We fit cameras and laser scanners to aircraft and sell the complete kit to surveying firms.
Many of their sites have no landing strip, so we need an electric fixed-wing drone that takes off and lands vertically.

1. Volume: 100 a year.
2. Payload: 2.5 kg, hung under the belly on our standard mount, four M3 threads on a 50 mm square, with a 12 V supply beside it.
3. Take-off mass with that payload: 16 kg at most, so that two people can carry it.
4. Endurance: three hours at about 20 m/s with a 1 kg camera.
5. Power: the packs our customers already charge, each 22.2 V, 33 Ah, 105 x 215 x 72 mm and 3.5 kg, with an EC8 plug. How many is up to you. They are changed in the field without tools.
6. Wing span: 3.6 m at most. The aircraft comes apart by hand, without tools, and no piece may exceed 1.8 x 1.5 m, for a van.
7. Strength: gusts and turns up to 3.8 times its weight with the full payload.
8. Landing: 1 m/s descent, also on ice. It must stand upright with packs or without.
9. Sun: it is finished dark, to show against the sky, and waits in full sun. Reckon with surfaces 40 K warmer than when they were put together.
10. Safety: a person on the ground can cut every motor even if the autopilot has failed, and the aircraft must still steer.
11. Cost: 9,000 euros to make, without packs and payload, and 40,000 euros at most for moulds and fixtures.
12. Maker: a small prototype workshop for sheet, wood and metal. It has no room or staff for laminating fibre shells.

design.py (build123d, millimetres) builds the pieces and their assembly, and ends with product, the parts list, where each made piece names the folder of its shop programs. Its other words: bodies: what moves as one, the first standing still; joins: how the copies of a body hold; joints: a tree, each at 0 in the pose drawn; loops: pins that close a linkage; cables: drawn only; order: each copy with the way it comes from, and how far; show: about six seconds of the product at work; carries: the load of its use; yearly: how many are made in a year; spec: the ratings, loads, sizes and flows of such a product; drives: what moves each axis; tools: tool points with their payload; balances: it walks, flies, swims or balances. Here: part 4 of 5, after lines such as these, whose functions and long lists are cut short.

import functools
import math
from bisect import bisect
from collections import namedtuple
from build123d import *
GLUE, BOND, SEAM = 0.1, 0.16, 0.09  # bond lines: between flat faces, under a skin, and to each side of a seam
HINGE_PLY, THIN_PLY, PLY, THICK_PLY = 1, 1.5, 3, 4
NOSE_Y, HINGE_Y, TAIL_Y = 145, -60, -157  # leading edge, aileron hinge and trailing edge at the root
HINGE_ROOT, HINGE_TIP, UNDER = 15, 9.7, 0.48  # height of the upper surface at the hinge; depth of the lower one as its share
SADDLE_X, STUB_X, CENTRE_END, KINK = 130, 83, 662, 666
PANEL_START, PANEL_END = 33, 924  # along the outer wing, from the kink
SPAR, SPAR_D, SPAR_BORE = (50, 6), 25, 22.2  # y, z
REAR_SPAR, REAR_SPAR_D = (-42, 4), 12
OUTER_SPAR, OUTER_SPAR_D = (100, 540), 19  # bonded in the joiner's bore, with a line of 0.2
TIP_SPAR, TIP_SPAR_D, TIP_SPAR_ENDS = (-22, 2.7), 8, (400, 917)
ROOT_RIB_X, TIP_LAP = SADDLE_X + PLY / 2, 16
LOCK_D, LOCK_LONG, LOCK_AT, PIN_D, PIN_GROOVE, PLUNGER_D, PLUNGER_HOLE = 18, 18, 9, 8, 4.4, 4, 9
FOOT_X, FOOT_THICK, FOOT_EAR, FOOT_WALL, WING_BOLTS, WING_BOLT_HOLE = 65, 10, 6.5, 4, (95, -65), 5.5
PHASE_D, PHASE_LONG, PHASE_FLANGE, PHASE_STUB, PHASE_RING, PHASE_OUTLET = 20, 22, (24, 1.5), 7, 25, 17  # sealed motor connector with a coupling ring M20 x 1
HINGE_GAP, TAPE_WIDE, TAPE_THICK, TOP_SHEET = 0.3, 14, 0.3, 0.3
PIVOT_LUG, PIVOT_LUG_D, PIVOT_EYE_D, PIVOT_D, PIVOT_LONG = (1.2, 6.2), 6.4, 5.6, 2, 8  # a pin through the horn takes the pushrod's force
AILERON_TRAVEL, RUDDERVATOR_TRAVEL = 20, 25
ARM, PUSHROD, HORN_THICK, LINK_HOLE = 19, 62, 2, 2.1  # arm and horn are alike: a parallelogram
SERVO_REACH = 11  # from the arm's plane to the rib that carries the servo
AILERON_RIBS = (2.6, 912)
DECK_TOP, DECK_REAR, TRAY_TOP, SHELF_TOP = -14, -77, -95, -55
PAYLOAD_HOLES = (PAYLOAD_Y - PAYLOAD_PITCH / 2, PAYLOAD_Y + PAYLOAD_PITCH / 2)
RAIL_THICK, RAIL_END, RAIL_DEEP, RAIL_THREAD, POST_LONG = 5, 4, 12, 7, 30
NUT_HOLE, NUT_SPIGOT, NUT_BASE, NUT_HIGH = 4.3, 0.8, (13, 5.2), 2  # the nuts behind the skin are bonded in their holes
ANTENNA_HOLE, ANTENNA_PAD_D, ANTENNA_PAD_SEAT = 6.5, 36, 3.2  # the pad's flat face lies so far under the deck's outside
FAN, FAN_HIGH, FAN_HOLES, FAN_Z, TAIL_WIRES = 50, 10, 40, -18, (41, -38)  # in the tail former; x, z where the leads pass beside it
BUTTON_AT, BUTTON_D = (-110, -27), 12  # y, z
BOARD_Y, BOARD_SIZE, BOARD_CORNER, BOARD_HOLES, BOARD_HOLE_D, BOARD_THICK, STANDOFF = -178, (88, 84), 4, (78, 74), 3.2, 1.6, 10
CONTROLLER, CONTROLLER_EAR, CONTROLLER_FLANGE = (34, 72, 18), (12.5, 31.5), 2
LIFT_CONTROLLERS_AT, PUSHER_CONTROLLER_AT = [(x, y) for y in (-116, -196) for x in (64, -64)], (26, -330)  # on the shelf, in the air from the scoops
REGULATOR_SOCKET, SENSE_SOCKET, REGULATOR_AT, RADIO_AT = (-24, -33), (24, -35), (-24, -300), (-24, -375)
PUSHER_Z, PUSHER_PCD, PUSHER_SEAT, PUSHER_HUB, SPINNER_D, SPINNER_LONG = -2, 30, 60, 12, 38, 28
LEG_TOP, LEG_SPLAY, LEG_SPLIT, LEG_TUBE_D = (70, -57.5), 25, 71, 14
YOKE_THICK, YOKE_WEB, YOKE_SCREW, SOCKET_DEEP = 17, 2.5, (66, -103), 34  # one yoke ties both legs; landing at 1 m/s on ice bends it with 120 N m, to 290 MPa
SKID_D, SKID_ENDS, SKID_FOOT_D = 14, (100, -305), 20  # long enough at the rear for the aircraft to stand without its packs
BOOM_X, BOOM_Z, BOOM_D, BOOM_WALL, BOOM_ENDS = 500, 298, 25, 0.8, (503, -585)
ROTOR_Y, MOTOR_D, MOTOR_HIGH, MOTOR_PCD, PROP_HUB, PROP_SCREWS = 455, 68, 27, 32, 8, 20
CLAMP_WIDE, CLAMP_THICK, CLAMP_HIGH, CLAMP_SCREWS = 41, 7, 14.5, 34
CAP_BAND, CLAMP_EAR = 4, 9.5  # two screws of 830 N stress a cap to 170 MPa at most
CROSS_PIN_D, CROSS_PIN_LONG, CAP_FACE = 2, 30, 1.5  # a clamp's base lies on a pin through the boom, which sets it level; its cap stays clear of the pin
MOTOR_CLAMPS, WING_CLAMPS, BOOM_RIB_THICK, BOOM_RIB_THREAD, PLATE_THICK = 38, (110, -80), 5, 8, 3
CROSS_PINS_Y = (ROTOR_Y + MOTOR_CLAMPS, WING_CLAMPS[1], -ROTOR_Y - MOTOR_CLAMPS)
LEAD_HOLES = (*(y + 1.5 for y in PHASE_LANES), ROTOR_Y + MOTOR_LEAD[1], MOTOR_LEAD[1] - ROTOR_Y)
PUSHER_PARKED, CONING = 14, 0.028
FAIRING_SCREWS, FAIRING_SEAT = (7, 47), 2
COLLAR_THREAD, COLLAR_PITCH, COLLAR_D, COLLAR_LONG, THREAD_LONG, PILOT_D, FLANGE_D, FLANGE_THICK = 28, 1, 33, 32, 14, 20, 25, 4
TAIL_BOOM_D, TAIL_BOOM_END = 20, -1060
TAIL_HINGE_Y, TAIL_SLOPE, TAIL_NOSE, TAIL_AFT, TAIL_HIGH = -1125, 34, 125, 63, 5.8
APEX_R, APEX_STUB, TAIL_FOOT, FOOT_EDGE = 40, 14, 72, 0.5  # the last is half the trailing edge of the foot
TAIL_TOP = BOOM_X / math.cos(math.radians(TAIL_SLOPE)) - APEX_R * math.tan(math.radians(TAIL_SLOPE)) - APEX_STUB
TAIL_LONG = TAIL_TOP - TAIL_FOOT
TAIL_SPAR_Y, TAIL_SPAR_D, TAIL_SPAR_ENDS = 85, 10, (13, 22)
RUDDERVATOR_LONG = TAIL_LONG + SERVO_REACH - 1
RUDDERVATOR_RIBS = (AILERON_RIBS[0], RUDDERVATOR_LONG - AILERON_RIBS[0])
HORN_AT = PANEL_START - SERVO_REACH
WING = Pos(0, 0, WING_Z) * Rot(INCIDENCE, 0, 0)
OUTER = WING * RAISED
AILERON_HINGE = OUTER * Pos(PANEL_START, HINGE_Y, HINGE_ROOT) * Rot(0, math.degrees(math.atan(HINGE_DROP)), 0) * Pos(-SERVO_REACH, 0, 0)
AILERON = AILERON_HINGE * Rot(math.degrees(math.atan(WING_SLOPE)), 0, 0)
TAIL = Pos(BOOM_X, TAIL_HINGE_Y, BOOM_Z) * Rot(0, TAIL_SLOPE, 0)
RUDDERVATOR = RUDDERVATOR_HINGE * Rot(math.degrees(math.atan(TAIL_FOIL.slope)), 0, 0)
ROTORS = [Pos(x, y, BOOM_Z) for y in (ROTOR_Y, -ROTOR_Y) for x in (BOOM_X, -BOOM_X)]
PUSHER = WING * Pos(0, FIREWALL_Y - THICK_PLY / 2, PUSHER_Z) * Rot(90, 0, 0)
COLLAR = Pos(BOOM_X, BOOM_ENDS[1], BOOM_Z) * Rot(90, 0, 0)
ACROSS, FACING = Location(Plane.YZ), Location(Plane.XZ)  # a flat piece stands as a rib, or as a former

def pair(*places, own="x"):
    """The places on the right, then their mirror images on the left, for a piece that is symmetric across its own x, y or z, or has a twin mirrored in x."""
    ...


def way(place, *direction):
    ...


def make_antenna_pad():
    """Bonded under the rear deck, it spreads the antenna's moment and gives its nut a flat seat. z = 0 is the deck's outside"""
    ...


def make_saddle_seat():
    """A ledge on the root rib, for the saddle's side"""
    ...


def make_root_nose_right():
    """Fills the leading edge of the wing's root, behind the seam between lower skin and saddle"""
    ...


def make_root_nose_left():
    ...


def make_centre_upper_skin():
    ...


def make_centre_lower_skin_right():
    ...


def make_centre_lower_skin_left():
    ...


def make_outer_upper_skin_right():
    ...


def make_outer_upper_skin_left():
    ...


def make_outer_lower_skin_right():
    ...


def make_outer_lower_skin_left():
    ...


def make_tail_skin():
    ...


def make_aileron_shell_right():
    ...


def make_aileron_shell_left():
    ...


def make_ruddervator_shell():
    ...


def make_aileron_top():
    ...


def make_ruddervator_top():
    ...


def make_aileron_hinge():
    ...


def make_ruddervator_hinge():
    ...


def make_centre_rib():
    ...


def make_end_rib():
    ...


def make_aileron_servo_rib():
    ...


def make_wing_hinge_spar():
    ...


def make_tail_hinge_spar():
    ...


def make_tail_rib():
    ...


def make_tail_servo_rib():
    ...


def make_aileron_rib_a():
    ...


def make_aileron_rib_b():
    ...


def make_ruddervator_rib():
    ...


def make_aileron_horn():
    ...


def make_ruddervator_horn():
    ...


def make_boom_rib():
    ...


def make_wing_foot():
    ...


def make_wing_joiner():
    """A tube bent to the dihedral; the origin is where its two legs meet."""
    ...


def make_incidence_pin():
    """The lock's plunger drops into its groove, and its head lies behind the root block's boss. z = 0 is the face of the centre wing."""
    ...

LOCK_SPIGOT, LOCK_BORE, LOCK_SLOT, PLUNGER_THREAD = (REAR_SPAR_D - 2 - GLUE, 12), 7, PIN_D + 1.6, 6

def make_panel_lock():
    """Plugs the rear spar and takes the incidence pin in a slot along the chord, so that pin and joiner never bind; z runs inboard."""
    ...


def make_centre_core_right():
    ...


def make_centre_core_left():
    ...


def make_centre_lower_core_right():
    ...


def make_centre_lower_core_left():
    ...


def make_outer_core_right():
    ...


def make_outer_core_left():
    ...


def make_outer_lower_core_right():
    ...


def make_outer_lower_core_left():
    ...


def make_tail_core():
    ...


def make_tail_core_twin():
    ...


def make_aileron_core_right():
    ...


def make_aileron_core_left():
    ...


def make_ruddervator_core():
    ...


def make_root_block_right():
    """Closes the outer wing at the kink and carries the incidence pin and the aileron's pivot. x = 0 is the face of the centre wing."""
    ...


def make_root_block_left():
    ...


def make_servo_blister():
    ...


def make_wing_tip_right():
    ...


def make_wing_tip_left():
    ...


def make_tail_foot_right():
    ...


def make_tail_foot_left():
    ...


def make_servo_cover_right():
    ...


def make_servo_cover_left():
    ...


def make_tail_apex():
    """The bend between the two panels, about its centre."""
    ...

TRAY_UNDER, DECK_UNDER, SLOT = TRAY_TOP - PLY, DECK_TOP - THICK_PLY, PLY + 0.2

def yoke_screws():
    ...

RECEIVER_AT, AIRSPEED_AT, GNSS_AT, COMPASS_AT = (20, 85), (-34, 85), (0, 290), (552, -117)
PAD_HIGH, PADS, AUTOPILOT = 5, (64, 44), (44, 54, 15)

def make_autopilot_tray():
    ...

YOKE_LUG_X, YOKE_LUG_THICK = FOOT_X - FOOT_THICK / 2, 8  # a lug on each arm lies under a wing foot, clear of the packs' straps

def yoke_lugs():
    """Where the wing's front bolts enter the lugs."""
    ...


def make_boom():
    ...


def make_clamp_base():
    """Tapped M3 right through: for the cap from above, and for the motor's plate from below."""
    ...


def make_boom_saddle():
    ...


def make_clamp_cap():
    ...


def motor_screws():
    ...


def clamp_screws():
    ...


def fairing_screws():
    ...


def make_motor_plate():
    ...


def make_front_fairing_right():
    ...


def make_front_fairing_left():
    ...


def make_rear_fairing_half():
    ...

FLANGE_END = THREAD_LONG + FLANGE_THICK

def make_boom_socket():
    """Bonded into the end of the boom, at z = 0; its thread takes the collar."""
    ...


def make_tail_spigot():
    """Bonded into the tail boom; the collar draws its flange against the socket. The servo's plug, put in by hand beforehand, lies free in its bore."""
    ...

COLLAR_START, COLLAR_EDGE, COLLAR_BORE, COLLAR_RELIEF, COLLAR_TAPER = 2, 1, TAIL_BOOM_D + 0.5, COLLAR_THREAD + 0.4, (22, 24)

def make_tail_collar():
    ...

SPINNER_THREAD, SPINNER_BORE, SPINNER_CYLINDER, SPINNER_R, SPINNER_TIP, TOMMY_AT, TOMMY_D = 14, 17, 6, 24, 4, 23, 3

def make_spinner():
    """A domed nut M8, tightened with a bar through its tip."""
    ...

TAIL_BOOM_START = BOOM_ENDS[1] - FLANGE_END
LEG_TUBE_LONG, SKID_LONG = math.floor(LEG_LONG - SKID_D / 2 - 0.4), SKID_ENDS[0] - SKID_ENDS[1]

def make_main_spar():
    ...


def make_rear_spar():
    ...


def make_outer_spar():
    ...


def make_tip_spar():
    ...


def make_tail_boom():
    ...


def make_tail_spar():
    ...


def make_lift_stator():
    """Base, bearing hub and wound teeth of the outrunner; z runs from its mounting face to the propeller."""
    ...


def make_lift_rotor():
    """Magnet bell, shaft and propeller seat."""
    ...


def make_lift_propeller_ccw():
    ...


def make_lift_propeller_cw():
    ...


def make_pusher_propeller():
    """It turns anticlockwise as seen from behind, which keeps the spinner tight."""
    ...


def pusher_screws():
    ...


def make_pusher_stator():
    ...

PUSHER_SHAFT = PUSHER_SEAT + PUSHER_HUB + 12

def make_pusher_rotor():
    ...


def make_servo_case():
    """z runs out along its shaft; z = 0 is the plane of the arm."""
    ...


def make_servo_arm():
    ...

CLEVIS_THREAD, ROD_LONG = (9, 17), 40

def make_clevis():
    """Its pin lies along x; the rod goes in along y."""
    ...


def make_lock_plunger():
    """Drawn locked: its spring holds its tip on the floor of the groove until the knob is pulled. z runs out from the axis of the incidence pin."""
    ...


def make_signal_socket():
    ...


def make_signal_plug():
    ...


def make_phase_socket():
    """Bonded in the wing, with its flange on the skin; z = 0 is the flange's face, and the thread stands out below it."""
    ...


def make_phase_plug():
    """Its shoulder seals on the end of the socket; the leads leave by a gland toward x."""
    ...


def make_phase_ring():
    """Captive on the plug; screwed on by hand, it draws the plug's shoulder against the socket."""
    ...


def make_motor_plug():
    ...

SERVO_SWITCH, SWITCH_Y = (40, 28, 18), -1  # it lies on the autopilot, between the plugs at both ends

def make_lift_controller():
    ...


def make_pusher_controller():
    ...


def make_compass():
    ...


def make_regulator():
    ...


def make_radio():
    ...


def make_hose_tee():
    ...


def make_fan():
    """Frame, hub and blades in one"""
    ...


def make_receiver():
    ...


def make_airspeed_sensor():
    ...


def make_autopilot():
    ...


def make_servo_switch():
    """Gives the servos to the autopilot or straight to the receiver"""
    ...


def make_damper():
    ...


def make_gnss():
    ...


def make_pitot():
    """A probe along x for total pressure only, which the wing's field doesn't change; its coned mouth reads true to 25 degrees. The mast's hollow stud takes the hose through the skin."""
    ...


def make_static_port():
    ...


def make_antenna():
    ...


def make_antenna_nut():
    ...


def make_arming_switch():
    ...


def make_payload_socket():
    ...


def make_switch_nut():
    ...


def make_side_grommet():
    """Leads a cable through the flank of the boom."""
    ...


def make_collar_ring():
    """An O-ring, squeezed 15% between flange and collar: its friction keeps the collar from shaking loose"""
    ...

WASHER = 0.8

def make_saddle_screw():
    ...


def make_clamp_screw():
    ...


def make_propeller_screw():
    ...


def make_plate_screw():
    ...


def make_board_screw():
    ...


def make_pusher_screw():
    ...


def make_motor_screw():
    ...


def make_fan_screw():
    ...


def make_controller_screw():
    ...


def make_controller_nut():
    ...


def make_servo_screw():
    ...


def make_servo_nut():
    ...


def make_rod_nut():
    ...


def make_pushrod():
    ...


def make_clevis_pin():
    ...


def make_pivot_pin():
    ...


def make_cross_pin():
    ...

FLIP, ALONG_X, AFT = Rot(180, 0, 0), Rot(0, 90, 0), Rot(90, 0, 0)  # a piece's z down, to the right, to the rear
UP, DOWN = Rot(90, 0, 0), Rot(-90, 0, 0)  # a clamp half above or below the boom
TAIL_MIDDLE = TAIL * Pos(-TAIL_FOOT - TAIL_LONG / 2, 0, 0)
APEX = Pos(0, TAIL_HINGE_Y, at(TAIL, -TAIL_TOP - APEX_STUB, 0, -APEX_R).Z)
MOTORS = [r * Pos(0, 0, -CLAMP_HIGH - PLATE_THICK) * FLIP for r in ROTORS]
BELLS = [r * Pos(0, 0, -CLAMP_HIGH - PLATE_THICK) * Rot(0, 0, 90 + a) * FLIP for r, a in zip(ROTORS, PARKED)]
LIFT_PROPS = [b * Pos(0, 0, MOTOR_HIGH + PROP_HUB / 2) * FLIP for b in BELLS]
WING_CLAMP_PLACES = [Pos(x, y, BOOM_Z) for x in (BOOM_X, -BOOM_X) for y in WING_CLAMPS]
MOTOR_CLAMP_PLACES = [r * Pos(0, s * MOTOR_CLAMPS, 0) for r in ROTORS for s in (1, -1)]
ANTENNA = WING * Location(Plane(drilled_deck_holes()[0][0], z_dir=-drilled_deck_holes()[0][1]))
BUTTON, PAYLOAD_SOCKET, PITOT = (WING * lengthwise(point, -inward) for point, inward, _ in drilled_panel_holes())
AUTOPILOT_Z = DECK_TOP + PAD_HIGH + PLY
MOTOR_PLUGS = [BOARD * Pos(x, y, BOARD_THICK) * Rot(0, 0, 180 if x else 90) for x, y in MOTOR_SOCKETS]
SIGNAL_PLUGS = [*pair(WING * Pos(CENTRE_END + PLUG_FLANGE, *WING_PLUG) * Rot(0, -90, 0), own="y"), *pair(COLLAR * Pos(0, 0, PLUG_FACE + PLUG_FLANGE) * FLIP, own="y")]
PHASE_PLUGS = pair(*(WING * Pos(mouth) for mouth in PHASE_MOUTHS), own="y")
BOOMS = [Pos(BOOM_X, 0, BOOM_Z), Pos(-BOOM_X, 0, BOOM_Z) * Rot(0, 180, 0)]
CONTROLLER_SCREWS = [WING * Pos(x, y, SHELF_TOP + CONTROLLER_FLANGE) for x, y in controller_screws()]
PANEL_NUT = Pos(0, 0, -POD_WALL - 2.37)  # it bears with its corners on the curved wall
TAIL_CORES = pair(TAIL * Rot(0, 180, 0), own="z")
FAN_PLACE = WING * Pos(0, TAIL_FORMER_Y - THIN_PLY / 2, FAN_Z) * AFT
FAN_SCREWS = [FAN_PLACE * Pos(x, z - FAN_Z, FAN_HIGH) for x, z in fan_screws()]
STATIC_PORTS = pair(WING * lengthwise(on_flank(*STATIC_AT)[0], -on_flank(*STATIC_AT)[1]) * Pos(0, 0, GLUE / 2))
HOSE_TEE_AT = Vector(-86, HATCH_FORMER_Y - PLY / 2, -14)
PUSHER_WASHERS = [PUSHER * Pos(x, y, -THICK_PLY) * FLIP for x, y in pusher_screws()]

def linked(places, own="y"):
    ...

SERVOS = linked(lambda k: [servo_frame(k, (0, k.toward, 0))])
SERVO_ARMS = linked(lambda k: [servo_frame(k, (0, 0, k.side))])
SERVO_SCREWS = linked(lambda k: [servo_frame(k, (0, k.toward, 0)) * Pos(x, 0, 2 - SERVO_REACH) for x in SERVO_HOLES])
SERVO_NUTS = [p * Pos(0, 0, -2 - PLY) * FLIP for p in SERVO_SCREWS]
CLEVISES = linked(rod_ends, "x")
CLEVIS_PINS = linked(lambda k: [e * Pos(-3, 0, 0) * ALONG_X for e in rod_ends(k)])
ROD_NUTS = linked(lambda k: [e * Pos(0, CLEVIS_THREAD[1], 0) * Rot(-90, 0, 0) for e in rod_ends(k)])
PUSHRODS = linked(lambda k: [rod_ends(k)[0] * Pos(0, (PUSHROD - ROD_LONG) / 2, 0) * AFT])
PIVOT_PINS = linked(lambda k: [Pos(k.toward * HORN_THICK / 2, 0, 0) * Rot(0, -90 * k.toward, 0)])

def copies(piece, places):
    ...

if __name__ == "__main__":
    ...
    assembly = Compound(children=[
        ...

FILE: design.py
        *copies(make_motor_plug(), MOTOR_PLUGS),  # Motor plug

        WING * Pos(*REGULATOR_AT, SHELF_TOP) * make_regulator(),  # Regulator-1
        *copies(make_lift_controller(), [WING * Pos(x, y, SHELF_TOP) for x, y in LIFT_CONTROLLERS_AT]),  # Lift controller
        WING * Pos(*PUSHER_CONTROLLER_AT, SHELF_TOP) * make_pusher_controller(),  # Pusher controller-1
        *copies(make_controller_screw(), CONTROLLER_SCREWS),  # Controller screw
        *copies(make_controller_nut(), [p * Pos(0, 0, -CONTROLLER_FLANGE - PLY) * FLIP for p in CONTROLLER_SCREWS]),  # Controller nut
        WING * Pos(*RADIO_AT, SHELF_TOP) * make_radio(),  # Radio-1
        FAN_PLACE * make_fan(),  # Fan-1
        *copies(make_fan_screw(), FAN_SCREWS),  # Fan screw
        *copies(make_controller_nut(), [p * Pos(0, 0, -FAN_HIGH - THIN_PLY) * FLIP for p in FAN_SCREWS]),  # Fan nut
        *copies(make_damper(), [WING * Pos(a * PADS[0] / 2, b * PADS[1] / 2, DECK_TOP) for a in (1, -1) for b in (1, -1)]),  # Damper
        WING * Pos(0, 0, AUTOPILOT_Z - PLY / 2) * make_autopilot_tray(),  # Autopilot tray-1
        WING * Pos(0, 0, AUTOPILOT_Z) * make_autopilot(),  # Autopilot-1
        WING * Pos(0, SWITCH_Y, AUTOPILOT_Z + AUTOPILOT[2]) * make_servo_switch(),  # Servo switch-1
        WING * Pos(*RECEIVER_AT, DECK_TOP) * make_receiver(),  # Receiver-1
        WING * Pos(*AIRSPEED_AT, DECK_TOP) * make_airspeed_sensor(),  # Airspeed sensor-1
        WING * Pos(*GNSS_AT, DECK_TOP) * make_gnss(),  # Satellite receiver-1
        WING * Pos(PLY / 2, *COMPASS_AT) * ACROSS * make_compass(),  # Compass-1
        BUTTON * make_arming_switch(),  # Arming switch-1
        BUTTON * PANEL_NUT * make_switch_nut(),  # Switch nut-1
        PAYLOAD_SOCKET * make_payload_socket(),  # Payload socket-1
        PAYLOAD_SOCKET * PANEL_NUT * make_switch_nut(),  # Socket nut-1
        PITOT * make_pitot(),  # Pitot-1
        PITOT * PANEL_NUT * make_switch_nut(),  # Pitot nut-1
        *copies(make_static_port(), STATIC_PORTS),  # Static port
        WING * Pos(HOSE_TEE_AT) * AFT * make_hose_tee(),  # Hose tee-1
        ANTENNA * Pos(0, 0, GLUE / 2) * make_antenna(),  # Antenna-1
        ANTENNA * make_antenna_pad(),  # Antenna pad-1
        ANTENNA * Pos(0, 0, -ANTENNA_PAD_SEAT - 2) * make_antenna_nut(),  # Antenna nut-1
        PUSHER * make_pusher_stator(),  # Pusher stator-1
        PUSHER * Rot(0, 0, PUSHER_PARKED) * make_pusher_rotor(),  # Pusher rotor-1
        *copies(make_pusher_screw(), [p * Pos(0, 0, WASHER) for p in PUSHER_WASHERS]),  # Pusher screw
        PUSHER * Pos(0, 0, PUSHER_SEAT + PUSHER_HUB / 2) * Rot(0, 0, PUSHER_PARKED) * FLIP * make_pusher_propeller(),  # Pusher propeller-1
        PUSHER * Pos(0, 0, PUSHER_SEAT + PUSHER_HUB) * make_spinner(),  # Spinner-1
        WING * Pos(-CENTRE_END, *SPAR) * ALONG_X * make_main_spar(),  # Main spar-1
        WING * Pos(LOCK_LONG - CENTRE_END, *REAR_SPAR) * ALONG_X * make_rear_spar(),  # Rear spar-1
        *copies(make_wing_foot(), pair(WING * Pos(FOOT_X, 0, 0) * ACROSS, own="z")),  # Wing foot
        *copies(make_centre_rib(), pair(WING * Pos(ROOT_RIB_X, 0, 0) * ACROSS, own="z")),  # Centre rib
        *copies(make_saddle_seat(), pair(WING * Pos(SADDLE_X - THICK_PLY / 2 - GLUE / 2, 0, 0) * ACROSS, own="z")),  # Saddle seat
        WING * make_root_nose_right(),  # Root nose right-1
        WING * make_root_nose_left(),  # Root nose left-1
        WING * make_centre_core_right(),  # Centre core right-1
        WING * make_centre_core_left(),  # Centre core left-1
        WING * make_centre_lower_core_right(),  # Centre lower core right-1
        WING * make_centre_lower_core_left(),  # Centre lower core left-1
        *copies(make_boom_rib(), pair(*(Pos(BOOM_X + s * CLAMP_SCREWS / 2, 0, BOOM_Z) * ACROSS for s in (-1, 1)), own="z")),  # Boom rib
        *copies(make_end_rib(), pair(WING * Pos(CENTRE_END - PLY / 2, 0, 0) * ACROSS, own="z")),  # End rib
        *copies(make_panel_lock(), pair(WING * Location(Plane((CENTRE_END, *REAR_SPAR), (0, 0, -1), (-1, 0, 0))), own="y")),  # Panel lock
        *copies(make_lock_plunger(), pair(WING * Pos(CENTRE_END - LOCK_AT, *REAR_SPAR) * FLIP)),  # Lock plunger
        *copies(make_centre_upper_skin(), pair(WING * Pos((SADDLE_X + CENTRE_END) / 2, 0, 0))),  # Centre upper skin
        WING * make_centre_lower_skin_right(),  # Centre lower skin right-1
        WING * make_centre_lower_skin_left(),  # Centre lower skin left-1
        *copies(make_signal_socket(), SIGNAL_PLUGS),  # Signal socket
        *copies(make_signal_plug(), SIGNAL_PLUGS),  # Signal plug
        *copies(make_phase_socket(), PHASE_PLUGS),  # Phase socket
        *copies(make_phase_plug(), PHASE_PLUGS),  # Phase plug
        *copies(make_phase_ring(), PHASE_PLUGS),  # Phase ring
        *copies(make_wing_joiner(), pair(WING * Pos(KINK, *SPAR), own="y")),  # Wing joiner
        *copies(make_outer_spar(), pair(OUTER * Pos(OUTER_SPAR[0], *SPAR) * ALONG_X)),  # Outer spar
        *copies(make_tip_spar(), pair(OUTER * Pos(TIP_SPAR_ENDS[0], *TIP_SPAR) * ALONG_X)),  # Tip spar
        WING * Pos(CENTRE_END, 0, 0) * make_root_block_right(),  # Root block right-1
        WING * Pos(-CENTRE_END, 0, 0) * make_root_block_left(),  # Root block left-1
        *copies(make_incidence_pin(), pair(WING * Pos(CENTRE_END, *REAR_SPAR) * Rot(0, -90, 0))),  # Incidence pin
        *copies(make_servo_blister(), pair(OUTER * Pos(HORN_AT, 0, 0))),  # Servo blister
        *copies(make_aileron_servo_rib(), pair(AILERON_HINGE * Pos(SERVO_REACH + PLY / 2, -HINGE_Y, -HINGE_ROOT) * ACROSS, own="z")),  # Aileron servo rib
        OUTER * make_outer_core_right(),  # Outer core right-1
        pair(OUTER)[1] * make_outer_core_left(),  # Outer core left-1
        OUTER * make_outer_lower_core_right(),  # Outer lower core right-1
        pair(OUTER)[1] * make_outer_lower_core_left(),  # Outer lower core left-1
        *copies(make_wing_hinge_spar(), pair(OUTER * Pos(0, HINGE_Y + HINGE_GAP + GLUE + HINGE_PLY / 2, 0) * FACING, own="z")),  # Wing hinge spar
        OUTER * make_outer_upper_skin_right(),  # Outer upper skin right-1
        pair(OUTER)[1] * make_outer_upper_skin_left(),  # Outer upper skin left-1
        OUTER * make_outer_lower_skin_right(),  # Outer lower skin right-1
        pair(OUTER)[1] * make_outer_lower_skin_left(),  # Outer lower skin left-1
        OUTER * make_wing_tip_right(),  # Wing tip right-1
        pair(OUTER)[1] * make_wing_tip_left(),  # Wing tip left-1
        AILERON * make_aileron_shell_right(),  # Aileron shell right-1
        pair(AILERON)[1] * make_aileron_shell_left(),  # Aileron shell left-1
        *copies(make_aileron_top(), pair(AILERON * Pos(0, 0, -TOP_SHEET / 2), own="z")),  # Aileron top
        *copies(make_aileron_rib_a(), pair(AILERON * Pos(AILERON_RIBS[0], 0, 0) * ACROSS, own="z")),  # Aileron rib A
        *copies(make_aileron_rib_b(), pair(AILERON * Pos(AILERON_RIBS[1], 0, 0) * ACROSS, own="z")),  # Aileron rib B
        AILERON * make_aileron_core_right(),  # Aileron core right-1
        pair(AILERON)[1] * make_aileron_core_left(),  # Aileron core left-1
        *copies(make_aileron_horn(), pair(AILERON * ACROSS, own="z")),  # Aileron horn
        *copies(make_aileron_hinge(), pair(AILERON * Pos((PANEL_START + PANEL_END) / 2 - HORN_AT, 0, (TAPE_THICK + GLUE) / 2))),  # Aileron hinge
        *copies(make_boom(), BOOMS),  # Boom
        *copies(make_cross_pin(), [b * Pos(-CROSS_PIN_LONG / 2, y, 0) * ALONG_X for b in BOOMS for y in CROSS_PINS_Y]),  # Cross pin
        *copies(make_side_grommet(), [b * Pos(-BOOM_D / 2, y, 0) * Rot(0, -90, 0) for b in BOOMS for y in LEAD_HOLES]),  # Side grommet
        *copies(make_clamp_base(), [q * DOWN for q in MOTOR_CLAMP_PLACES]),  # Clamp base
        *copies(make_boom_saddle(), [q * UP for q in WING_CLAMP_PLACES]),  # Boom saddle
        *copies(make_clamp_cap(), [*(q * UP for q in MOTOR_CLAMP_PLACES), *(q * DOWN for q in WING_CLAMP_PLACES)]),  # Clamp cap
        *copies(make_clamp_screw(), [p * Pos(s * CLAMP_SCREWS / 2, 0, CLAMP_EAR) for p in MOTOR_CLAMP_PLACES for s in (1, -1)]),  # Clamp screw
        *copies(make_saddle_screw(), [p * FLIP * Pos(s * CLAMP_SCREWS / 2, 0, CLAMP_EAR) for p in WING_CLAMP_PLACES for s in (1, -1)]),  # Saddle screw
        *copies(make_motor_plate(), [r * Pos(0, 0, -CLAMP_HIGH - PLATE_THICK / 2) for r in ROTORS]),  # Motor plate
        *copies(make_plate_screw(), [r * Pos(x, y, -CLAMP_HIGH - PLATE_THICK) * FLIP for r in ROTORS for x, y in clamp_screws()]),  # Plate screw
        *copies(make_motor_screw(), [r * Pos(x, y, -CLAMP_HIGH - GLUE / 2) for r in ROTORS for x, y in motor_screws()]),  # Motor screw
        *copies(make_lift_stator(), MOTORS),  # Lift stator
        *copies(make_lift_rotor(), BELLS),  # Lift rotor
        *copies(make_lift_propeller_ccw(), [LIFT_PROPS[k] for k in (0, 3)]),  # Lift propeller CCW
        *copies(make_lift_propeller_cw(), [LIFT_PROPS[k] for k in (1, 2)]),  # Lift propeller CW
        *copies(make_propeller_screw(), [p * Pos(0, s * PROP_SCREWS / 2, MOTOR_HIGH + PROP_HUB) for p in BELLS for s in (1, -1)]),  # Propeller screw
        *copies(make_front_fairing_right(), [r for r in ROTORS[:2]]),  # Front fairing right
        *copies(make_front_fairing_left(), [r for r in ROTORS[:2]]),  # Front fairing left
        *copies(make_rear_fairing_half(), [r * Rot(0, 0, a) for r in ROTORS[2:] for a in (0, 180)]),  # Rear fairing half
        *copies(make_board_screw(), [r * Pos(x, y, -CLAMP_HIGH - PLATE_THICK - FAIRING_SEAT) * FLIP for r in ROTORS for x, y in fairing_screws()]),  # Fairing screw
        *copies(make_boom_socket(), pair(COLLAR)),  # Boom socket
        *copies(make_tail_spigot(), pair(COLLAR)),  # Tail spigot
        *copies(make_tail_collar(), pair(COLLAR)),  # Tail collar
        *copies(make_collar_ring(), pair(COLLAR * Pos(0, 0, THREAD_LONG + FLANGE_THICK / 2))),  # Collar ring
        *copies(make_tail_boom(), pair(COLLAR * Pos(0, 0, FLANGE_END))),  # Tail boom
        TAIL * make_tail_foot_right(),  # Tail foot right-1
        pair(TAIL)[1] * make_tail_foot_left(),  # Tail foot left-1
        TAIL * make_servo_cover_right(),  # Servo cover right-1
        pair(TAIL)[1] * make_servo_cover_left(),  # Servo cover left-1
        APEX * make_tail_apex(),  # Tail apex-1
        *copies(make_tail_spar(), pair(TAIL * Pos(-TAIL_SPAR_ENDS[0] - 1, TAIL_SPAR_Y, 0) * Rot(0, -90, 0))),  # Tail spar
        *copies(make_tail_servo_rib(), pair(TAIL * Pos(-TAIL_FOOT - PLY / 2, 0, 0) * ACROSS, own="z")),  # Tail servo rib
        *copies(make_tail_core(), TAIL_CORES),  # Tail core
        *copies(make_tail_core_twin(), TAIL_CORES),  # Tail core twin
        *copies(make_tail_rib(), pair(TAIL * Pos(PLY / 2 - TAIL_TOP, 0, 0) * ACROSS, own="z")),  # Tail rib
        *copies(make_tail_hinge_spar(), pair(TAIL_MIDDLE * Pos(0, HINGE_GAP + GLUE + HINGE_PLY / 2, 0) * FACING)),  # Tail hinge spar
        *copies(make_tail_skin(), pair(TAIL_MIDDLE, TAIL_MIDDLE * Rot(0, 180, 0))),  # Tail skin
        *copies(make_ruddervator_shell(), pair(RUDDERVATOR * Pos(-RUDDERVATOR_LONG / 2 - 2 * GLUE, 0, 0))),  # Ruddervator shell
        *copies(make_ruddervator_top(), pair(RUDDERVATOR * Pos(-RUDDERVATOR_LONG / 2 - 2 * GLUE, -(TAIL_AFT + HINGE_GAP) / 2, -TOP_SHEET / 2))),  # Ruddervator top
        *copies(make_ruddervator_rib(), pair(*(RUDDERVATOR * Pos(-d, 0, 0) * ACROSS for d in RUDDERVATOR_RIBS), own="z")),  # Ruddervator rib
        *copies(make_ruddervator_core(), pair(RUDDERVATOR * Pos(-RUDDERVATOR_LONG / 2, 0, 0))),  # Ruddervator core
        *copies(make_ruddervator_horn(), pair(RUDDERVATOR * ACROSS, own="z")),  # Ruddervator horn
        *copies(make_ruddervator_hinge(), pair(RUDDERVATOR * Pos(-SERVO_REACH - TAIL_LONG / 2, 0, (TAPE_THICK + GLUE) / 2))),  # Ruddervator hinge
        *copies(make_servo_case(), SERVOS),  # Servo case
        *copies(make_servo_arm(), SERVO_ARMS),  # Servo arm
        *copies(make_servo_screw(), SERVO_SCREWS),  # Servo screw
        *copies(make_servo_nut(), SERVO_NUTS),  # Servo nut
        *copies(make_clevis(), CLEVISES),  # Clevis
        *copies(make_clevis_pin(), CLEVIS_PINS),  # Clevis pin
        *copies(make_pivot_pin(), PIVOT_PINS),  # Pivot pin
        *copies(make_pushrod(), PUSHRODS),  # Pushrod
        *copies(make_rod_nut(), ROD_NUTS),  # Rod nut
    ])

# ---------------------------------------------------------------- product
CARBON, BLACK, ANODISED, WOOD = "#14181f paint", "black plastic", "black anodised aluminium", "birch plywood"


def piece(name, material, finish, **more):
    return {name: {"folder": name.lower().replace(" ", "_"), "material": material, "finish": finish, **more}}


def family(material, finish, *names):
    return {k: v for name in names for k, v in piece(name, material, finish).items()}


def unit(name, grams, material="ABS", finish=BLACK, **more):
    return {"bought": name, "grams": grams, "material": material, "finish": finish, **more}


def carbon_tube(outer, inner, long, layup=""):
    grams = round(math.pi / 4 * (outer**2 - inner**2) * long * 1.55e-3)
    return unit(f"carbon fibre tube {outer:g} x {inner:g} x {long:g}{layup}", grams, "carbon fibre", CARBON)


def thread(d, pitch, start, end, male=False):
    return {"male": male, "d": d, "pitch": pitch, "from": list(start), "to": list(end)}


def both(*names):
    return [f"{name} {side}" for name in names for side in ("right", "left")]


LIFT_MOTOR = "brushless outrunner motor 6012 115 rpm/V 44 V 1500 W"
PUSHER_MOTOR = "brushless outrunner motor 4252 230 rpm/V 44 V 1500 W"
SPEED_CONTROLLER, TOGGLE_LATCH = "brushless speed controller 44 V 60 A with current limit", "miniature toggle latch 28 x 12 with spring bail and safety catch"
PHASE_PLUG = "round motor plug IP67, angled, with coupling ring M20 x 1, 3 poles 60 V 40 A and 3 signal poles"
SERVO = "digital wing servo 30 x 10, metal gears, 7.4 V 1.05 N m"
PIECES = {
    **family("PC", CARBON, *both("Pod", "Nose", "Centre lower skin", "Outer upper skin", "Outer lower skin", "Aileron shell"), "Front deck", "Rear deck", "Saddle", "Centre upper skin", "Tail skin",
             "Ruddervator shell", "Aileron top", "Ruddervator top"),
    **family("plywood", WOOD, "Nose ring", "Nose former", "Leg former", "Front leg former", "Stop former", "Hatch former", "Tail former", "Firewall", "Keel", "Battery tray", "Wing deck", "Shelf", "Autopilot tray", "Centre rib",
             "Nose spine", "Saddle seat", "Saddle rib", "Front saddle bow", "Rear saddle bow", "Keel pad", "Tray girder", "Pack stop", "End rib", "Aileron servo rib", "Aileron rib A", "Tail servo rib", "Tail rib"),
    **family("plywood", CARBON, "Wing hinge spar", "Tail hinge spar", "Aileron rib B", "Ruddervator rib"),
    **family("ASA", CARBON, *both("Root block", "Front fairing", "Wing tip", "Tail foot"), "Leg", "Rear fairing half", "Tail apex"),
    **family("ASA", BLACK, *both("Root nose"), "Antenna pad"),
    **family("foam", "#d8cfa8 plastic", *both("Centre core", "Centre lower core", "Outer core", "Outer lower core", "Aileron core"), "Tail core", "Tail core twin", "Ruddervator core"),
    **piece("Belly tape", "fabric", CARBON),
    **family("resin", CARBON, *both("Leg root", "Servo cover", "Air scoop")),
    **piece("Servo blister", "resin", "grey paint"),
    **family("fabric", "#26292f fabric", "Aileron hinge", "Ruddervator hinge"),
    **family("aluminium 6061-T6", ANODISED, "Wing foot", "Boom saddle", "Clamp cap", "Aileron horn", "Ruddervator horn", "Wing joiner", "Tail spigot"),
    **piece("Boom rib", "aluminium 6061-T6", ANODISED, threads=[thread(3, 0.5, (y, CLAMP_HIGH, 0), (y, CLAMP_HIGH + BOOM_RIB_THREAD, 0)) for y in WING_CLAMPS]),
    **piece("Payload rail", "aluminium 6061-T6", ANODISED, threads=[thread(3, 0.5, (y, TRAY_UNDER - RAIL_DEEP, 0), (y, TRAY_UNDER - RAIL_DEEP + RAIL_THREAD, 0)) for y in PAYLOAD_HOLES]),
    **piece("Motor plate", "aluminium 6061-T6", ANODISED, threads=[thread(3, 0.5, (x, y, -PLATE_THICK / 2), (x, y, PLATE_THICK / 2)) for x, y in fairing_screws()]),
    **piece("Clamp base", "aluminium 6061-T6", ANODISED, threads=[thread(3, 0.5, (x, CROSS_PIN_D / 2, 0), (x, CLAMP_HIGH, 0)) for x in (CLAMP_SCREWS / 2, -CLAMP_SCREWS / 2)]),
    **piece("Leg yoke", "aluminium 7075-T6", ANODISED, threads=[thread(4, 0.7, (*p, YOKE_THICK / 2), (*p, -YOKE_THICK / 2)) for p in yoke_screws()]
            + [thread(5, 0.8, tuple(top), tuple(top - (0, YOKE_LUG_THICK))) for top in yoke_lugs()]),
    **piece("Skid tee", "aluminium 7075-T6", ANODISED),
    **piece("Panel lock", "aluminium 6061-T6", ANODISED, threads=[thread(PLUNGER_THREAD, 1, (LOCK_D / 2, 0, LOCK_AT), (PIN_D / 2, 0, LOCK_AT))]),
    **piece("Boom socket", "aluminium 6061-T6", ANODISED, threads=[thread(COLLAR_THREAD, COLLAR_PITCH, (0, 0, THREAD_LONG), (0, 0, 0), True)]),
    **piece("Tail collar", "aluminium 6061-T6", "#b0182c anodised aluminium", threads=[thread(COLLAR_THREAD, COLLAR_PITCH, (0, 0, COLLAR_START), (0, 0, THREAD_LONG))]),
    **piece("Spinner", "aluminium 6061-T6", "polished aluminium", threads=[thread(8, 1.25, (0, 0, 0), (0, 0, SPINNER_THREAD))]),
    **piece("Boom", "aluminium 7075-T6", CARBON),
    **piece("Incidence pin", "stainless steel 303", "stainless steel"),
    **piece("Power board", "FR4", "green"),
    "Main spar": carbon_tube(SPAR_D, SPAR_BORE, 2 * CENTRE_END, ", roll-wrapped, half of its plies at 45 degrees"),  # for the torque of the booms
    "Rear spar": carbon_tube(REAR_SPAR_D, REAR_SPAR_D - 2, 2 * (CENTRE_END - LOCK_LONG)),
    "Outer spar": carbon_tube(OUTER_SPAR_D, OUTER_SPAR_D - 2, OUTER_SPAR[1] - OUTER_SPAR[0]),
    "Tip spar": carbon_tube(TIP_SPAR_D, TIP_SPAR_D - 2, TIP_SPAR_ENDS[1] - TIP_SPAR_ENDS[0]),
    "Tail boom": carbon_tube(TAIL_BOOM_D, TAIL_BOOM_D - 2, TAIL_BOOM_START - TAIL_BOOM_END),
    "Tail spar": carbon_tube(TAIL_SPAR_D, TAIL_SPAR_D - 2, round(TAIL_TOP + TAIL_SPAR_ENDS[1] - TAIL_SPAR_ENDS[0]) - 2),
    "Leg tube": carbon_tube(LEG_TUBE_D, LEG_TUBE_D - 4, LEG_TUBE_LONG),
    "Skid": carbon_tube(SKID_D, SKID_D - 2, SKID_LONG),
    "Skid foot": unit(f"rubber end cap for {SKID_D} tube", 4, "rubber", "black rubber"),
    "Lift stator": unit(LIFT_MOTOR, 153, "aluminium 6061-T6", ANODISED, threads=[thread(3, 0.5, (x, y, 0), (x, y, 7)) for x, y in motor_screws()]),
    "Lift rotor": unit(LIFT_MOTOR, 92, "aluminium 6061-T6", ANODISED, threads=[thread(3, 0.5, (0, s * PROP_SCREWS / 2, MOTOR_HIGH), (0, s * PROP_SCREWS / 2, MOTOR_HIGH - 6)) for s in (1, -1)]),
    "Pusher stator": unit(PUSHER_MOTOR, 170, "aluminium 6061-T6", ANODISED, threads=[thread(4, 0.7, (x, y, 0), (x, y, 7.5)) for x, y in pusher_screws()]),
    "Pusher rotor": unit(PUSHER_MOTOR, 120, "aluminium 6061-T6", "aluminium", threads=[thread(8, 1.25, (0, 0, PUSHER_SHAFT), (0, 0, PUSHER_SEAT + 8), True)]),
    "Lift propeller CCW": unit("carbon propeller 26 x 8.5 inch, anticlockwise", 66, "carbon fibre", CARBON),
    "Lift propeller CW": unit("carbon propeller 26 x 8.5 inch, clockwise", 66, "carbon fibre", CARBON),
    "Pusher propeller": unit("carbon propeller 16 x 10 inch", 42, "carbon fibre", CARBON),
    "Lift controller": unit(SPEED_CONTROLLER, 62, "aluminium 6061-T6", ANODISED),
    "Pusher controller": unit(SPEED_CONTROLLER, 62, "aluminium 6061-T6", ANODISED),
    "Servo case": unit(SERVO, 25, "aluminium 6061-T6", "#b0182c anodised aluminium"),
    "Servo arm": unit(SERVO, 3, "aluminium 6061-T6", ANODISED),
    "Clevis": unit("model clevis M2", 1, "aluminium 6061-T6", ANODISED, threads=[thread(2, 0.4, (0, CLEVIS_THREAD[1], 0), (0, CLEVIS_THREAD[0], 0))]),
    "Latch": unit(TOGGLE_LATCH, 4, "stainless steel 304", "blackened steel"),
    "Latch bail": unit(TOGGLE_LATCH, 0.7, "stainless steel 304", "stainless steel", flexible=True),
    "Keeper": unit("keeper for miniature toggle latch", 1, "stainless steel 304", "stainless steel"),
    "Battery pack": unit("lithium battery pack 6S 22.2 V 33 Ah with protection board and thermistor", 3500, finish="#2b4a7a plastic"),
    "Battery strap": unit("hook-and-loop cinch strap 20 x 400", 9, "fabric", "black fabric"),
    "Lead clip": unit("self-adhesive cable clip for two leads of 6.5", 1, "PA6"),
    "Tray screw": unit("knurled thumb screw M5 x 8", 5, "aluminium 6061-T6", "#b0182c anodised aluminium", threads=[thread(5, 0.8, (0, 0, 0), (0, 0, -8), True)]),
    "Lock plunger": unit("spring index plunger M6, pin 4", 5, "stainless steel 303", "blackened steel", threads=[thread(PLUNGER_THREAD, 1, (0, 0, LOCK_D / 2), (0, 0, PIN_D / 2 + GLUE), True)]),
    "Payload post": unit(f"hexagon spacer M3 x {POST_LONG}, male and female", 2, "aluminium 6061-T6", ANODISED,
                         threads=[thread(3, 0.5, (0, 0, 0), (0, 0, -6), True), thread(3, 0.5, (0, 0, POST_LONG), (0, 0, POST_LONG - 8))]),
    "Autopilot": unit("autopilot 5 V 2.5 W, three inertial sensors, barometer, 14 outputs, 2 CAN", 52, finish="orange plastic"),
    "Servo switch": unit("change-over switch for four servos, 7.4 V 10 A, worked by a receiver's serial line, with 5 V supply for the receiver", 18),
    "Damper": unit("self-adhesive gel damper 12 x 12 x 5", 1, "silicone", "blue plastic"),
    "Satellite receiver": unit("satellite receiver 5 V 0.5 W, two CAN sockets", 32),
    "Compass": unit("compass module 5 V 0.1 W, CAN", 4),
    "Receiver": unit("radio control receiver 2.4 GHz 5 V 0.3 W, 16 channels on a serial line and two single outputs", 6),
    "Radio": unit("telemetry radio 900 MHz 5 V 3 W", 24, "aluminium 6061-T6", "aluminium"),
    "Airspeed sensor": unit("air data sensor 5 V 0.05 W, differential and static pressure", 5),
    "Pitot": unit("pitot probe 4 x 91 on a side mast M12 x 0.75", 6, "aluminium 6061-T6", "aluminium", threads=[thread(BUTTON_D, 0.75, (0, 0, -10), (0, 0, 0), True)]),
    "Static port": unit("flush static port 10, with hose nipple", 0.5, "aluminium 6061-T6", ANODISED),
    "Hose tee": unit("manifold tee for hose 3", 0.5, "PA6"),
    "Fan": unit("fan 50 x 50 x 10, 12 V 2.4 W", 17),
    "Regulator": unit("regulator module, two 60 V inputs joined by diodes; 5 V 4 A, 7.4 V 10 A and 12 V 4 A out, each with its own current limit", 46, "aluminium 6061-T6", ANODISED),
    "Antenna": unit("rod antenna 900 MHz on SMA bulkhead", 18, threads=[thread(6.35, 0.706, (0, 0, -8), (0, 0, 0), True)]),
    "Antenna nut": unit("SMA bulkhead nut 1/4-36", 0.6, "brass C360", "brass", threads=[thread(6.35, 0.706, (0, 0, 0), (0, 0, 2))]),
    "Arming switch": unit("latching push-button switch 12 mm 30 V 3 A", 5, "aluminium 6061-T6", ANODISED, threads=[thread(BUTTON_D, 0.75, (0, 0, -10), (0, 0, 0), True)]),
    "Payload socket": unit("panel socket M12 x 0.75, 2 poles 30 V 5 A and 4 signal poles", 4, "aluminium 6061-T6", ANODISED, threads=[thread(BUTTON_D, 0.75, (0, 0, -10), (0, 0, 0), True)]),
    **{name: unit("panel nut M12 x 0.75", 0.9, "brass C360", "nickel", threads=[thread(BUTTON_D, 0.75, (0, 0, 0), (0, 0, 2))]) for name in ("Switch nut", "Socket nut", "Pitot nut")},
    "Side grommet": unit("rubber cable grommet 12, flat", 0.3, "rubber", "black rubber"),
    "Main fuse": unit("MIDI fuse 58 V 150 A in a covered holder", 28, "PA6"),
    "Avionics fuse": unit("mini blade fuse 58 V 5 A in a covered holder", 5, "PA6"),
    "Contactor": unit("solid-state high-side contactor 60 V 200 A with soft start, switch loop, and isolated inputs for latching stop and reset", 50, "aluminium 6061-T6", ANODISED),
    "Pack socket": unit("EC8 panel connector 170 A", 16, "PA6", "blue plastic"),
    "Pack plug": unit("EC8 plug 170 A", 15, "PA6", "blue plastic"),
    "Main socket": unit("EC8 connector 170 A with solder pins", 15, "PA6", "blue plastic"),
    "Main plug": unit("EC8 plug 170 A", 15, "PA6", "blue plastic"),
    "Motor socket": unit("XT60 board connector 60 A", 4, "PA6", "yellow plastic"),
    "Motor plug": unit("XT60 plug 60 A", 4, "PA6", "yellow plastic"),
    "Signal socket": unit("round keyed socket, 3 poles, 3 A", 2, "PA6"),
    "Signal plug": unit("round keyed plug, 3 poles, 3 A", 2, "PA6"),
    "Phase socket": unit("round motor socket IP67, M20 x 1, 3 poles 60 V 40 A and 3 signal poles", 9, "PA6", threads=[thread(PHASE_D, 1, (0, 0, -PHASE_STUB), (0, 0, 0), True)]),
    "Phase plug": unit(PHASE_PLUG, 9, "PA6"),
    "Phase ring": unit(PHASE_PLUG, 2, "PA6", threads=[thread(PHASE_D, 1, (0, 0, -0.5), (0, 0, -PHASE_STUB - 2))]),
    "Standoff": unit("hexagon spacer M3 x 10", 1, "aluminium 6061-T6", "aluminium", threads=[thread(3, 0.5, (0, 0, 0), (0, 0, STANDOFF))]),
    "Skin nut": unit("bonding nut plate M3, 13 x 5.2, with spigot", 0.2, "aluminium 7075-T6", ANODISED, threads=[thread(3, 0.5, (0, 0, -NUT_SPIGOT), (0, 0, NUT_HIGH))]),
    "Tee nut": unit("tee nut M5", 2, "mild steel S235", "zinc steel", threads=[thread(5, 0.8, (0, 0, THICK_PLY - 0.2), (0, 0, -1.2))]),

    **{name: {"bought": size} for name, size in {
        "Saddle screw": "ISO4762 M3x30", "Clamp screw": "ISO4762 M3x16", "Plate screw": "ISO4762 M3x8", "Propeller screw": "ISO4762 M3x12", "Board screw": "ISO4762 M3x6",
        "Fairing screw": "ISO4762 M3x6", "Yoke screw": "ISO4762 M4x10", "Pusher screw": "ISO4762 M4x10", "Wing bolt": "ISO4762 M5x20",
        "Motor screw": "ISO10642 M3x8", "Servo screw": "ISO4762 M2x8", "Servo nut": "ISO4032 M2", "Rod nut": "ISO4032 M2", "Pushrod": "ROD M2x40", "Clevis pin": "ISO2338 2x6",
        "Nose dowel": "ISO2338 4x10", "Washer": "ISO7089 M4", "Collar ring": "ORING 25x2", "Pivot pin": f"ISO2338 {PIVOT_D}x{PIVOT_LONG}", "Cross pin": f"ISO2338 {CROSS_PIN_D}x{CROSS_PIN_LONG}",
        "Skin screw": "ISO7380 M3x5", "Controller screw": "ISO7380 M3x8", "Controller nut": "ISO4035 M3",
        "Pack screw": "ISO7380 M3x8", "Pack nut": "ISO4035 M3", "Fan screw": "ISO7380 M3x16", "Fan nut": "ISO4035 M3"}.items()},
}

SIDES = ("right", "left")
ROTOR_NAMES = ("front right rotor", "front left rotor", "rear right rotor", "rear left rotor")
PROPELLERS = ("Lift propeller CCW-1", "Lift propeller CW-1", "Lift propeller CW-2", "Lift propeller CCW-2")
SURFACES = [f"{side} {name}" for name in ("aileron", "ruddervator") for side in SIDES]
HINGE_STRIPS = [f"{name} hinge-{k}" for name in ("Aileron", "Ruddervator") for k in (1, 2)]
HORN_PLATES = [f"{name} horn-{k}" for name in ("Aileron", "Ruddervator") for k in (1, 2)]
SERVO_RIBS = [f"{name} servo rib-{k}" for name in ("Aileron", "Tail") for k in (1, 2)]
HINGES = linked(lambda k: [Location()])
LINK_EYES = linked(lambda k: [Pos(0, 0, k.side * ARM), Pos(k.shaft) * Pos(0, 0, k.side * ARM)])
TRAVELS = 2 * [AILERON_TRAVEL] + 2 * [RUDDERVATOR_TRAVEL]
X, Y, Z = Vector(1, 0, 0), Vector(0, 1, 0), Vector(0, 0, 1)
FORWARD, UPWARD = way(WING, 0, 1, 0), way(WING, 0, 0, 1)


def nth(name, k, each=1):
    """The copies of the k-th side, rotor or linkage, counted from 0."""
    return [f"{name}-{k * each + i + 1}" for i in range(each)]


def sided(name, k):
    return f"{name} {SIDES[k]}-1"


def on_side(vector, k):
    return Vector(vector.X * (-1) ** k, vector.Y, vector.Z)


def aileron_ribs(k):
    return [f"Aileron rib {c}-{k + 1}" for c in "AB"]


def tail_halves(k):
    """The halves of a tail's core, the outer one first."""
    return (nth("Tail core twin", k) + nth("Tail core", k))[::(-1) ** k]


def fairings(k):
    return [f"Front fairing {side}-{k + 1}" for side in SIDES] if k < 2 else nth("Rear fairing half", k - 2, 2)


def joined(how, first, second):
    listed = lambda names: [names] if isinstance(names, str) else names
    return [[a, b, how] for a in listed(first) for b in listed(second)]


BODIES = {"airframe": ["Pod right-1"], "pusher": ["Pusher rotor-1", "Pusher propeller-1", "Spinner-1"]}
JOINTS = [{"name": "pusher", "type": "hinge", "on": "airframe", "moves": "pusher", "at": PUSHER.position, "axis": FORWARD}]
DRIVES = [{"joint": "pusher", "by": ["Pusher stator-1", "Pusher rotor-1"], "rated": 1.2, "peak": 1.8, "speed": 48000, "brake": False}]
LOOPS = []
for k, name in enumerate(ROTOR_NAMES):
    BODIES[name] = [*nth("Lift rotor", k), PROPELLERS[k], *nth("Propeller screw", k, 2)]
    JOINTS.append({"name": name, "type": "hinge", "on": "airframe", "moves": name, "at": MOTORS[k].position, "axis": Z})
    DRIVES.append({"joint": name, "by": nth("Lift stator", k) + nth("Lift rotor", k), "rated": 1.6, "peak": 2.6, "speed": 26400, "brake": False})
for k, name in enumerate(SURFACES):
    axis, travel = way(HINGES[k], 1, 0, 0), [-TRAVELS[k], TRAVELS[k]]
    BODIES[name] = [HORN_PLATES[k]] + ([sided("Aileron shell", k), sided("Aileron core", k), *nth("Aileron top", k), *aileron_ribs(k)] if k < 2 else
                                       nth("Ruddervator shell", k - 2) + nth("Ruddervator core", k - 2) + nth("Ruddervator top", k - 2) + nth("Ruddervator rib", k - 2, 2))
    BODIES[f"{name} arm"] = nth("Servo arm", k)
    BODIES[f"{name} rod"] = nth("Pushrod", k) + nth("Rod nut", k, 2) + nth("Clevis", k, 2) + nth("Clevis pin", k, 2)
    JOINTS += [{"name": f"{name} servo", "type": "hinge", "on": "airframe", "moves": f"{name} arm", "at": SERVOS[k].position, "axis": axis, "range": travel},
               {"name": f"{name} rod", "type": "hinge", "on": f"{name} arm", "moves": f"{name} rod", "at": LINK_EYES[2 * k + 1].position, "axis": axis},
               {"name": name, "type": "hinge", "on": "airframe", "moves": name, "at": HINGES[k].position, "axis": axis, "range": travel, "flexes": HINGE_STRIPS[k]}]
    LOOPS.append({"between": [f"{name} rod", name], "at": LINK_EYES[2 * k].position, "axis": axis})
    DRIVES.append({"joint": f"{name} servo", "by": nth("Servo case", k) + nth("Servo arm", k), "rated": 0.5, "peak": 1.05, "speed": 500, "brake": False})

POD_HALVES, NOSE_HALVES = ["Pod right-1", "Pod left-1"], ["Nose right-1", "Nose left-1"]
LOW_FORMERS, REAR_FORMERS = ["Nose former-1", "Leg former-1", "Front leg former-1", "Stop former-1"], ["Hatch former-1", "Tail former-1", "Firewall-1"]
SADDLE_BOWS = ["Front saddle bow-1", "Rear saddle bow-1"]
ON_SHELF, CONTROLLERS = ["Regulator-1", "Radio-1"], [*nth("Lift controller", 0, 4), "Pusher controller-1"]
ON_DECK = ["Receiver-1", "Airspeed sensor-1", "Satellite receiver-1", "Main fuse-1", "Avionics fuse-1", "Contactor-1", *nth("Damper", 0, 4)]


def skin_fasteners(name, k):
    """The screws or nuts of one side: those of the latches, of the keepers and of the rear deck."""
    return [nth(name, 3 * k + n, 3) for n in range(3)]


# "glue" is epoxy on the structure, adhesive pads under the small electric units, and silicone, which can be cut free, on blisters and servo covers
# Wings and tail are bonded in their skins' moulds, which set twist and dihedral, with a thin film rolled on the cores; the cores space the ribs; wing feet, legs and tees cure bolted or standing in place
# "press" on a plug is the grip of its contacts, and "tie" is a hook-and-loop strap
# Screws in metal threads go in with threadlocker, the booms' clamp screws at 0.5 N m; it is not listed
# Toggle latches and plungers are drawn shut, and saddle, nose, battery tray, outer wings and tail are listed with the airframe, though they come off in the field
JOINS = [
    *joined("glue", POD_HALVES, [*LOW_FORMERS, *REAR_FORMERS, "Keel-1", "Front deck-1", "Belly tape-1"]), *joined("glue", *POD_HALVES),
    *joined("glue", LOW_FORMERS, ["Keel-1", "Wing deck-1"]), *joined("glue", "Keel-1", ["Keel pad-1", "Compass-1"]), *joined("press", "Keel pad-1", "Tee nut-3"),
    *joined("glue", "Shelf-1", ["Stop former-1", *REAR_FORMERS[:2], *ON_SHELF, *nth("Controller nut", 0, 10)]), *joined("glue", "Wing deck-1", ON_DECK),
    *joined("glue", "Autopilot tray-1", [*nth("Damper", 0, 4), "Autopilot-1"]), *joined("glue", "Autopilot-1", "Servo switch-1"), *joined("press", "Wing deck-1", nth("Tee nut", 0, 2)),
    *joined("glue", "Leg yoke-1", LOW_FORMERS[1:3]), *joined("glue", nth("Payload rail", 0, 2), ["Leg former-1", "Stop former-1"]),
    *joined("glue", "Nose ring-1", NOSE_HALVES + nth("Nose dowel", 0, 2)), *joined("glue", "Nose spine-1", [*NOSE_HALVES, "Nose ring-1"]), *joined("glue", *NOSE_HALVES),
    *joined("glue", "Saddle-1", nth("Saddle rib", 0, 2) + SADDLE_BOWS), *joined("glue", nth("Saddle rib", 0, 2), SADDLE_BOWS), *joined("glue", "Rear deck-1", "Antenna pad-1"),
    *joined("solder", "Power board-1", ["Main socket-1", *nth("Motor socket", 0, 5)]), *joined("glue", "Battery tray-1", nth("Pack stop", 0, 4) + nth("Tray girder", 0, 2)),
    *joined("glue", "Nose former-1", nth("Pack nut", 0, 4)), *joined("glue", "Tail former-1", nth("Fan nut", 0, 2)), *joined("glue", "Hatch former-1", "Hose tee-1"),
    *(j for name, count in (("Main", 1), ("Motor", 5), ("Pack", 2), ("Signal", 4)) for k in range(count) for j in joined("press", nth(f"{name} socket", k), nth(f"{name} plug", k))),
    *(j for k in range(2) for j in joined("tie", nth("Battery strap", k, 2), [*nth("Battery pack", k), "Battery tray-1"])),
]
for k in range(2):
    latches, keepers, (latch_nuts, keeper_nuts, deck_nuts) = nth("Latch", k, 3), nth("Keeper", k, 3), skin_fasteners("Skin nut", k)
    skins, outer_skins, tail_skins = [*nth("Centre upper skin", k), sided("Centre lower skin", k)], [sided("Outer upper skin", k), sided("Outer lower skin", k)], nth("Tail skin", k, 2)
    ribs, tail_ribs, tail_cores = nth("Centre rib", k) + nth("End rib", k), nth("Tail servo rib", k) + nth("Tail rib", k), tail_halves(k)
    cores, outer_cores = ([sided(f"{name} core", k), sided(f"{name} lower core", k)] for name in ("Centre", "Outer"))
    aileron, ruddervator = [*aileron_ribs(k), sided("Aileron core", k)], nth("Ruddervator rib", k, 2) + nth("Ruddervator core", k)
    JOINS += [
        *joined("glue", POD_HALVES[k], [*latches, *latch_nuts, *deck_nuts, sided("Leg root", k), sided("Air scoop", k), *nth("Static port", k)]), *joined("glue", "Saddle-1", keepers[:2] + keeper_nuts[:2]),
        *joined("glue", NOSE_HALVES[k], [keepers[2], keeper_nuts[2]]), *joined("glue", nth("Tray girder", k), nth("Lead clip", k)),
        *joined("glue", nth("Leg tube", k), ["Leg yoke-1", sided("Leg root", k), *nth("Leg", k), *nth("Skid tee", k)]), *joined("glue", nth("Skid", k), nth("Skid tee", k) + nth("Skid foot", k, 2)),
        *joined("glue", "Main spar-1", ribs + nth("Wing foot", k) + nth("Boom rib", k, 2)), *joined("glue", "Rear spar-1", ribs[:1] + nth("Wing foot", k) + nth("Boom rib", k, 2) + nth("Panel lock", k)),
        *joined("glue", cores[0], ["Main spar-1", "Rear spar-1"]), *joined("glue", cores, ribs + nth("Boom rib", k, 2)), *joined("glue", cores[1], nth("Phase socket", k, 2)),
        *(j for halves, faces in ((cores, skins), (outer_cores, outer_skins), (tail_cores, tail_skins)) for two in (halves, *zip(halves, faces)) for j in joined("glue", *two)),
        *joined("glue", sided("Root nose", k), [ribs[0], skins[1]]),
        *joined("glue", skins, ribs), *joined("glue", *skins), *joined("glue", nth("Saddle seat", k), ribs[0]), *joined("glue", ribs[1], nth("Panel lock", k) + nth("Signal socket", k)),
        *joined("glue", sided("Root block", k), [*nth("Wing joiner", k), *nth("Incidence pin", k), *nth("Pivot pin", k), *nth("Servo blister", k), SERVO_RIBS[k]]),
        *joined("glue", nth("Wing joiner", k), [SERVO_RIBS[k], *nth("Outer spar", k)]), *joined("glue", outer_cores[0], nth("Wing joiner", k) + nth("Outer spar", k) + nth("Tip spar", k)),
        *joined("glue", SERVO_RIBS[k], outer_skins + nth("Wing hinge spar", k)), *joined("glue", outer_skins + outer_cores, nth("Wing hinge spar", k)), *joined("glue", *outer_skins),
        *joined("glue", sided("Wing tip", k), outer_skins + nth("Wing hinge spar", k) + nth("Tip spar", k)), *joined("glue", nth("Boom", k), nth("Side grommet", k, 4) + nth("Cross pin", k, 3)),
        *joined("glue", sided("Tail foot", k), [sided("Servo cover", k), *nth("Pivot pin", k + 2)]),
        *joined("glue", aileron, [sided("Aileron shell", k), *nth("Aileron top", k)]), *joined("glue", sided("Aileron shell", k), nth("Aileron top", k)),
        *joined("glue", HORN_PLATES[k], aileron_ribs(k)[0]), *joined("glue", HINGE_STRIPS[k], [outer_skins[0], *nth("Aileron top", k)]),
        *joined("glue", nth("Boom socket", k), nth("Boom", k) + nth("Signal socket", k + 2)), *joined("glue", nth("Tail spigot", k), nth("Tail boom", k)),
        *joined("glue", sided("Tail foot", k), [*nth("Tail boom", k), *nth("Tail spar", k), tail_ribs[0]]), *joined("glue", "Tail apex-1", [*nth("Tail spar", k), tail_ribs[1]]),
        *joined("glue", tail_ribs + tail_cores, nth("Tail spar", k) + nth("Tail hinge spar", k)), *joined("glue", tail_ribs + nth("Tail hinge spar", k), tail_skins),
        *joined("glue", *tail_skins), *joined("glue", ruddervator, nth("Ruddervator shell", k) + nth("Ruddervator top", k)),
        *joined("glue", nth("Ruddervator shell", k), nth("Ruddervator top", k)), *joined("glue", HORN_PLATES[k + 2], ruddervator[0]),
        *joined("glue", HINGE_STRIPS[k + 2], [tail_skins[0], *nth("Ruddervator top", k)]),
        *joined("clamp", nth("Boom", k), [c for n in (k, k + 2) for c in nth("Clamp cap", n, 2) + nth("Clamp base", n, 2)] + nth("Clamp cap", k + 4, 2) + nth("Boom saddle", k, 2)),
    ]
for k in range(4):
    JOINS += [*joined("glue", SERVO_RIBS[k], nth("Servo nut", k, 2)), *([a, b, "press"] for a, b in zip(nth("Clevis", k, 2), nth("Clevis pin", k, 2)))]


def put(names, come=None, travel=60, **more):
    step = {"put": [names] if isinstance(names, str) else names, **more}
    return step if come is None else {**step, "from": come, "travel": travel}


def group(name, *stages):
    return {"group": name, "steps": list(stages)}


def servo_steps(k):
    out = way(SERVOS[k], 0, 0, 1)
    return [put(nth("Servo nut", k, 2), -out, 30), put(nth("Servo case", k) + nth("Servo arm", k), out), put(nth("Servo screw", k, 2), out, 20)]


def linkage_steps(k):
    along, side = way(CLEVISES[2 * k], 0, 1, 0), way(HINGES[k], 0, 0, 1 if k < 2 else -1)
    ends = [put(end, come, 20) for name in ("Rod nut", "Clevis") for end, come in zip(nth(name, k, 2), (-along, along))]
    return [put(nth("Pivot pin", k), path=[way(PIVOT_PINS[k], 0, 0, 11.5), way(HINGES[k], 0, 0, 20)]), group(f"{SURFACES[k]} pushrod", put(nth("Pushrod", k)), *ends), put(f"@{SURFACES[k]} pushrod", side, 30),
            put(nth("Clevis pin", k, 2), way(HINGES[k], 1, 0, 0), 8)]


def outer_wing(k):
    out, up, aft = on_side(way(OUTER, 1, 0, 0), k), on_side(way(OUTER, 0, 0, 1), k), -FORWARD
    top, along = on_side(way(AILERON, 0, 0, 1), k), on_side(way(AILERON, 1, 0, 0), k)
    return group(
        f"{SIDES[k]} wing", put(nth("Wing joiner", k)), put(sided("Root block", k), out, 200), put(nth("Incidence pin", k), on_side(X, k), 60),
        group(f"{SIDES[k]} aileron servo", put(SERVO_RIBS[k]), *servo_steps(k)), put(f"@{SIDES[k]} aileron servo", out, 200), put(nth("Outer spar", k), out, 130),
        put(sided("Outer core", k), up), put(nth("Tip spar", k), -up), put(sided("Outer lower core", k), -up), put(nth("Wing hinge spar", k), aft), put(sided("Wing tip", k), out),
        put(sided("Outer lower skin", k), -up), put(sided("Outer upper skin", k), up),
        group(f"{SIDES[k]} aileron", put(sided("Aileron shell", k)), put(aileron_ribs(k), top), put(sided("Aileron core", k), top), put(nth("Aileron top", k), top), put(HORN_PLATES[k], -along)),
        put(f"@{SIDES[k]} aileron", aft, 120), put(HINGE_STRIPS[k], top), *linkage_steps(k), put(nth("Servo blister", k), up))
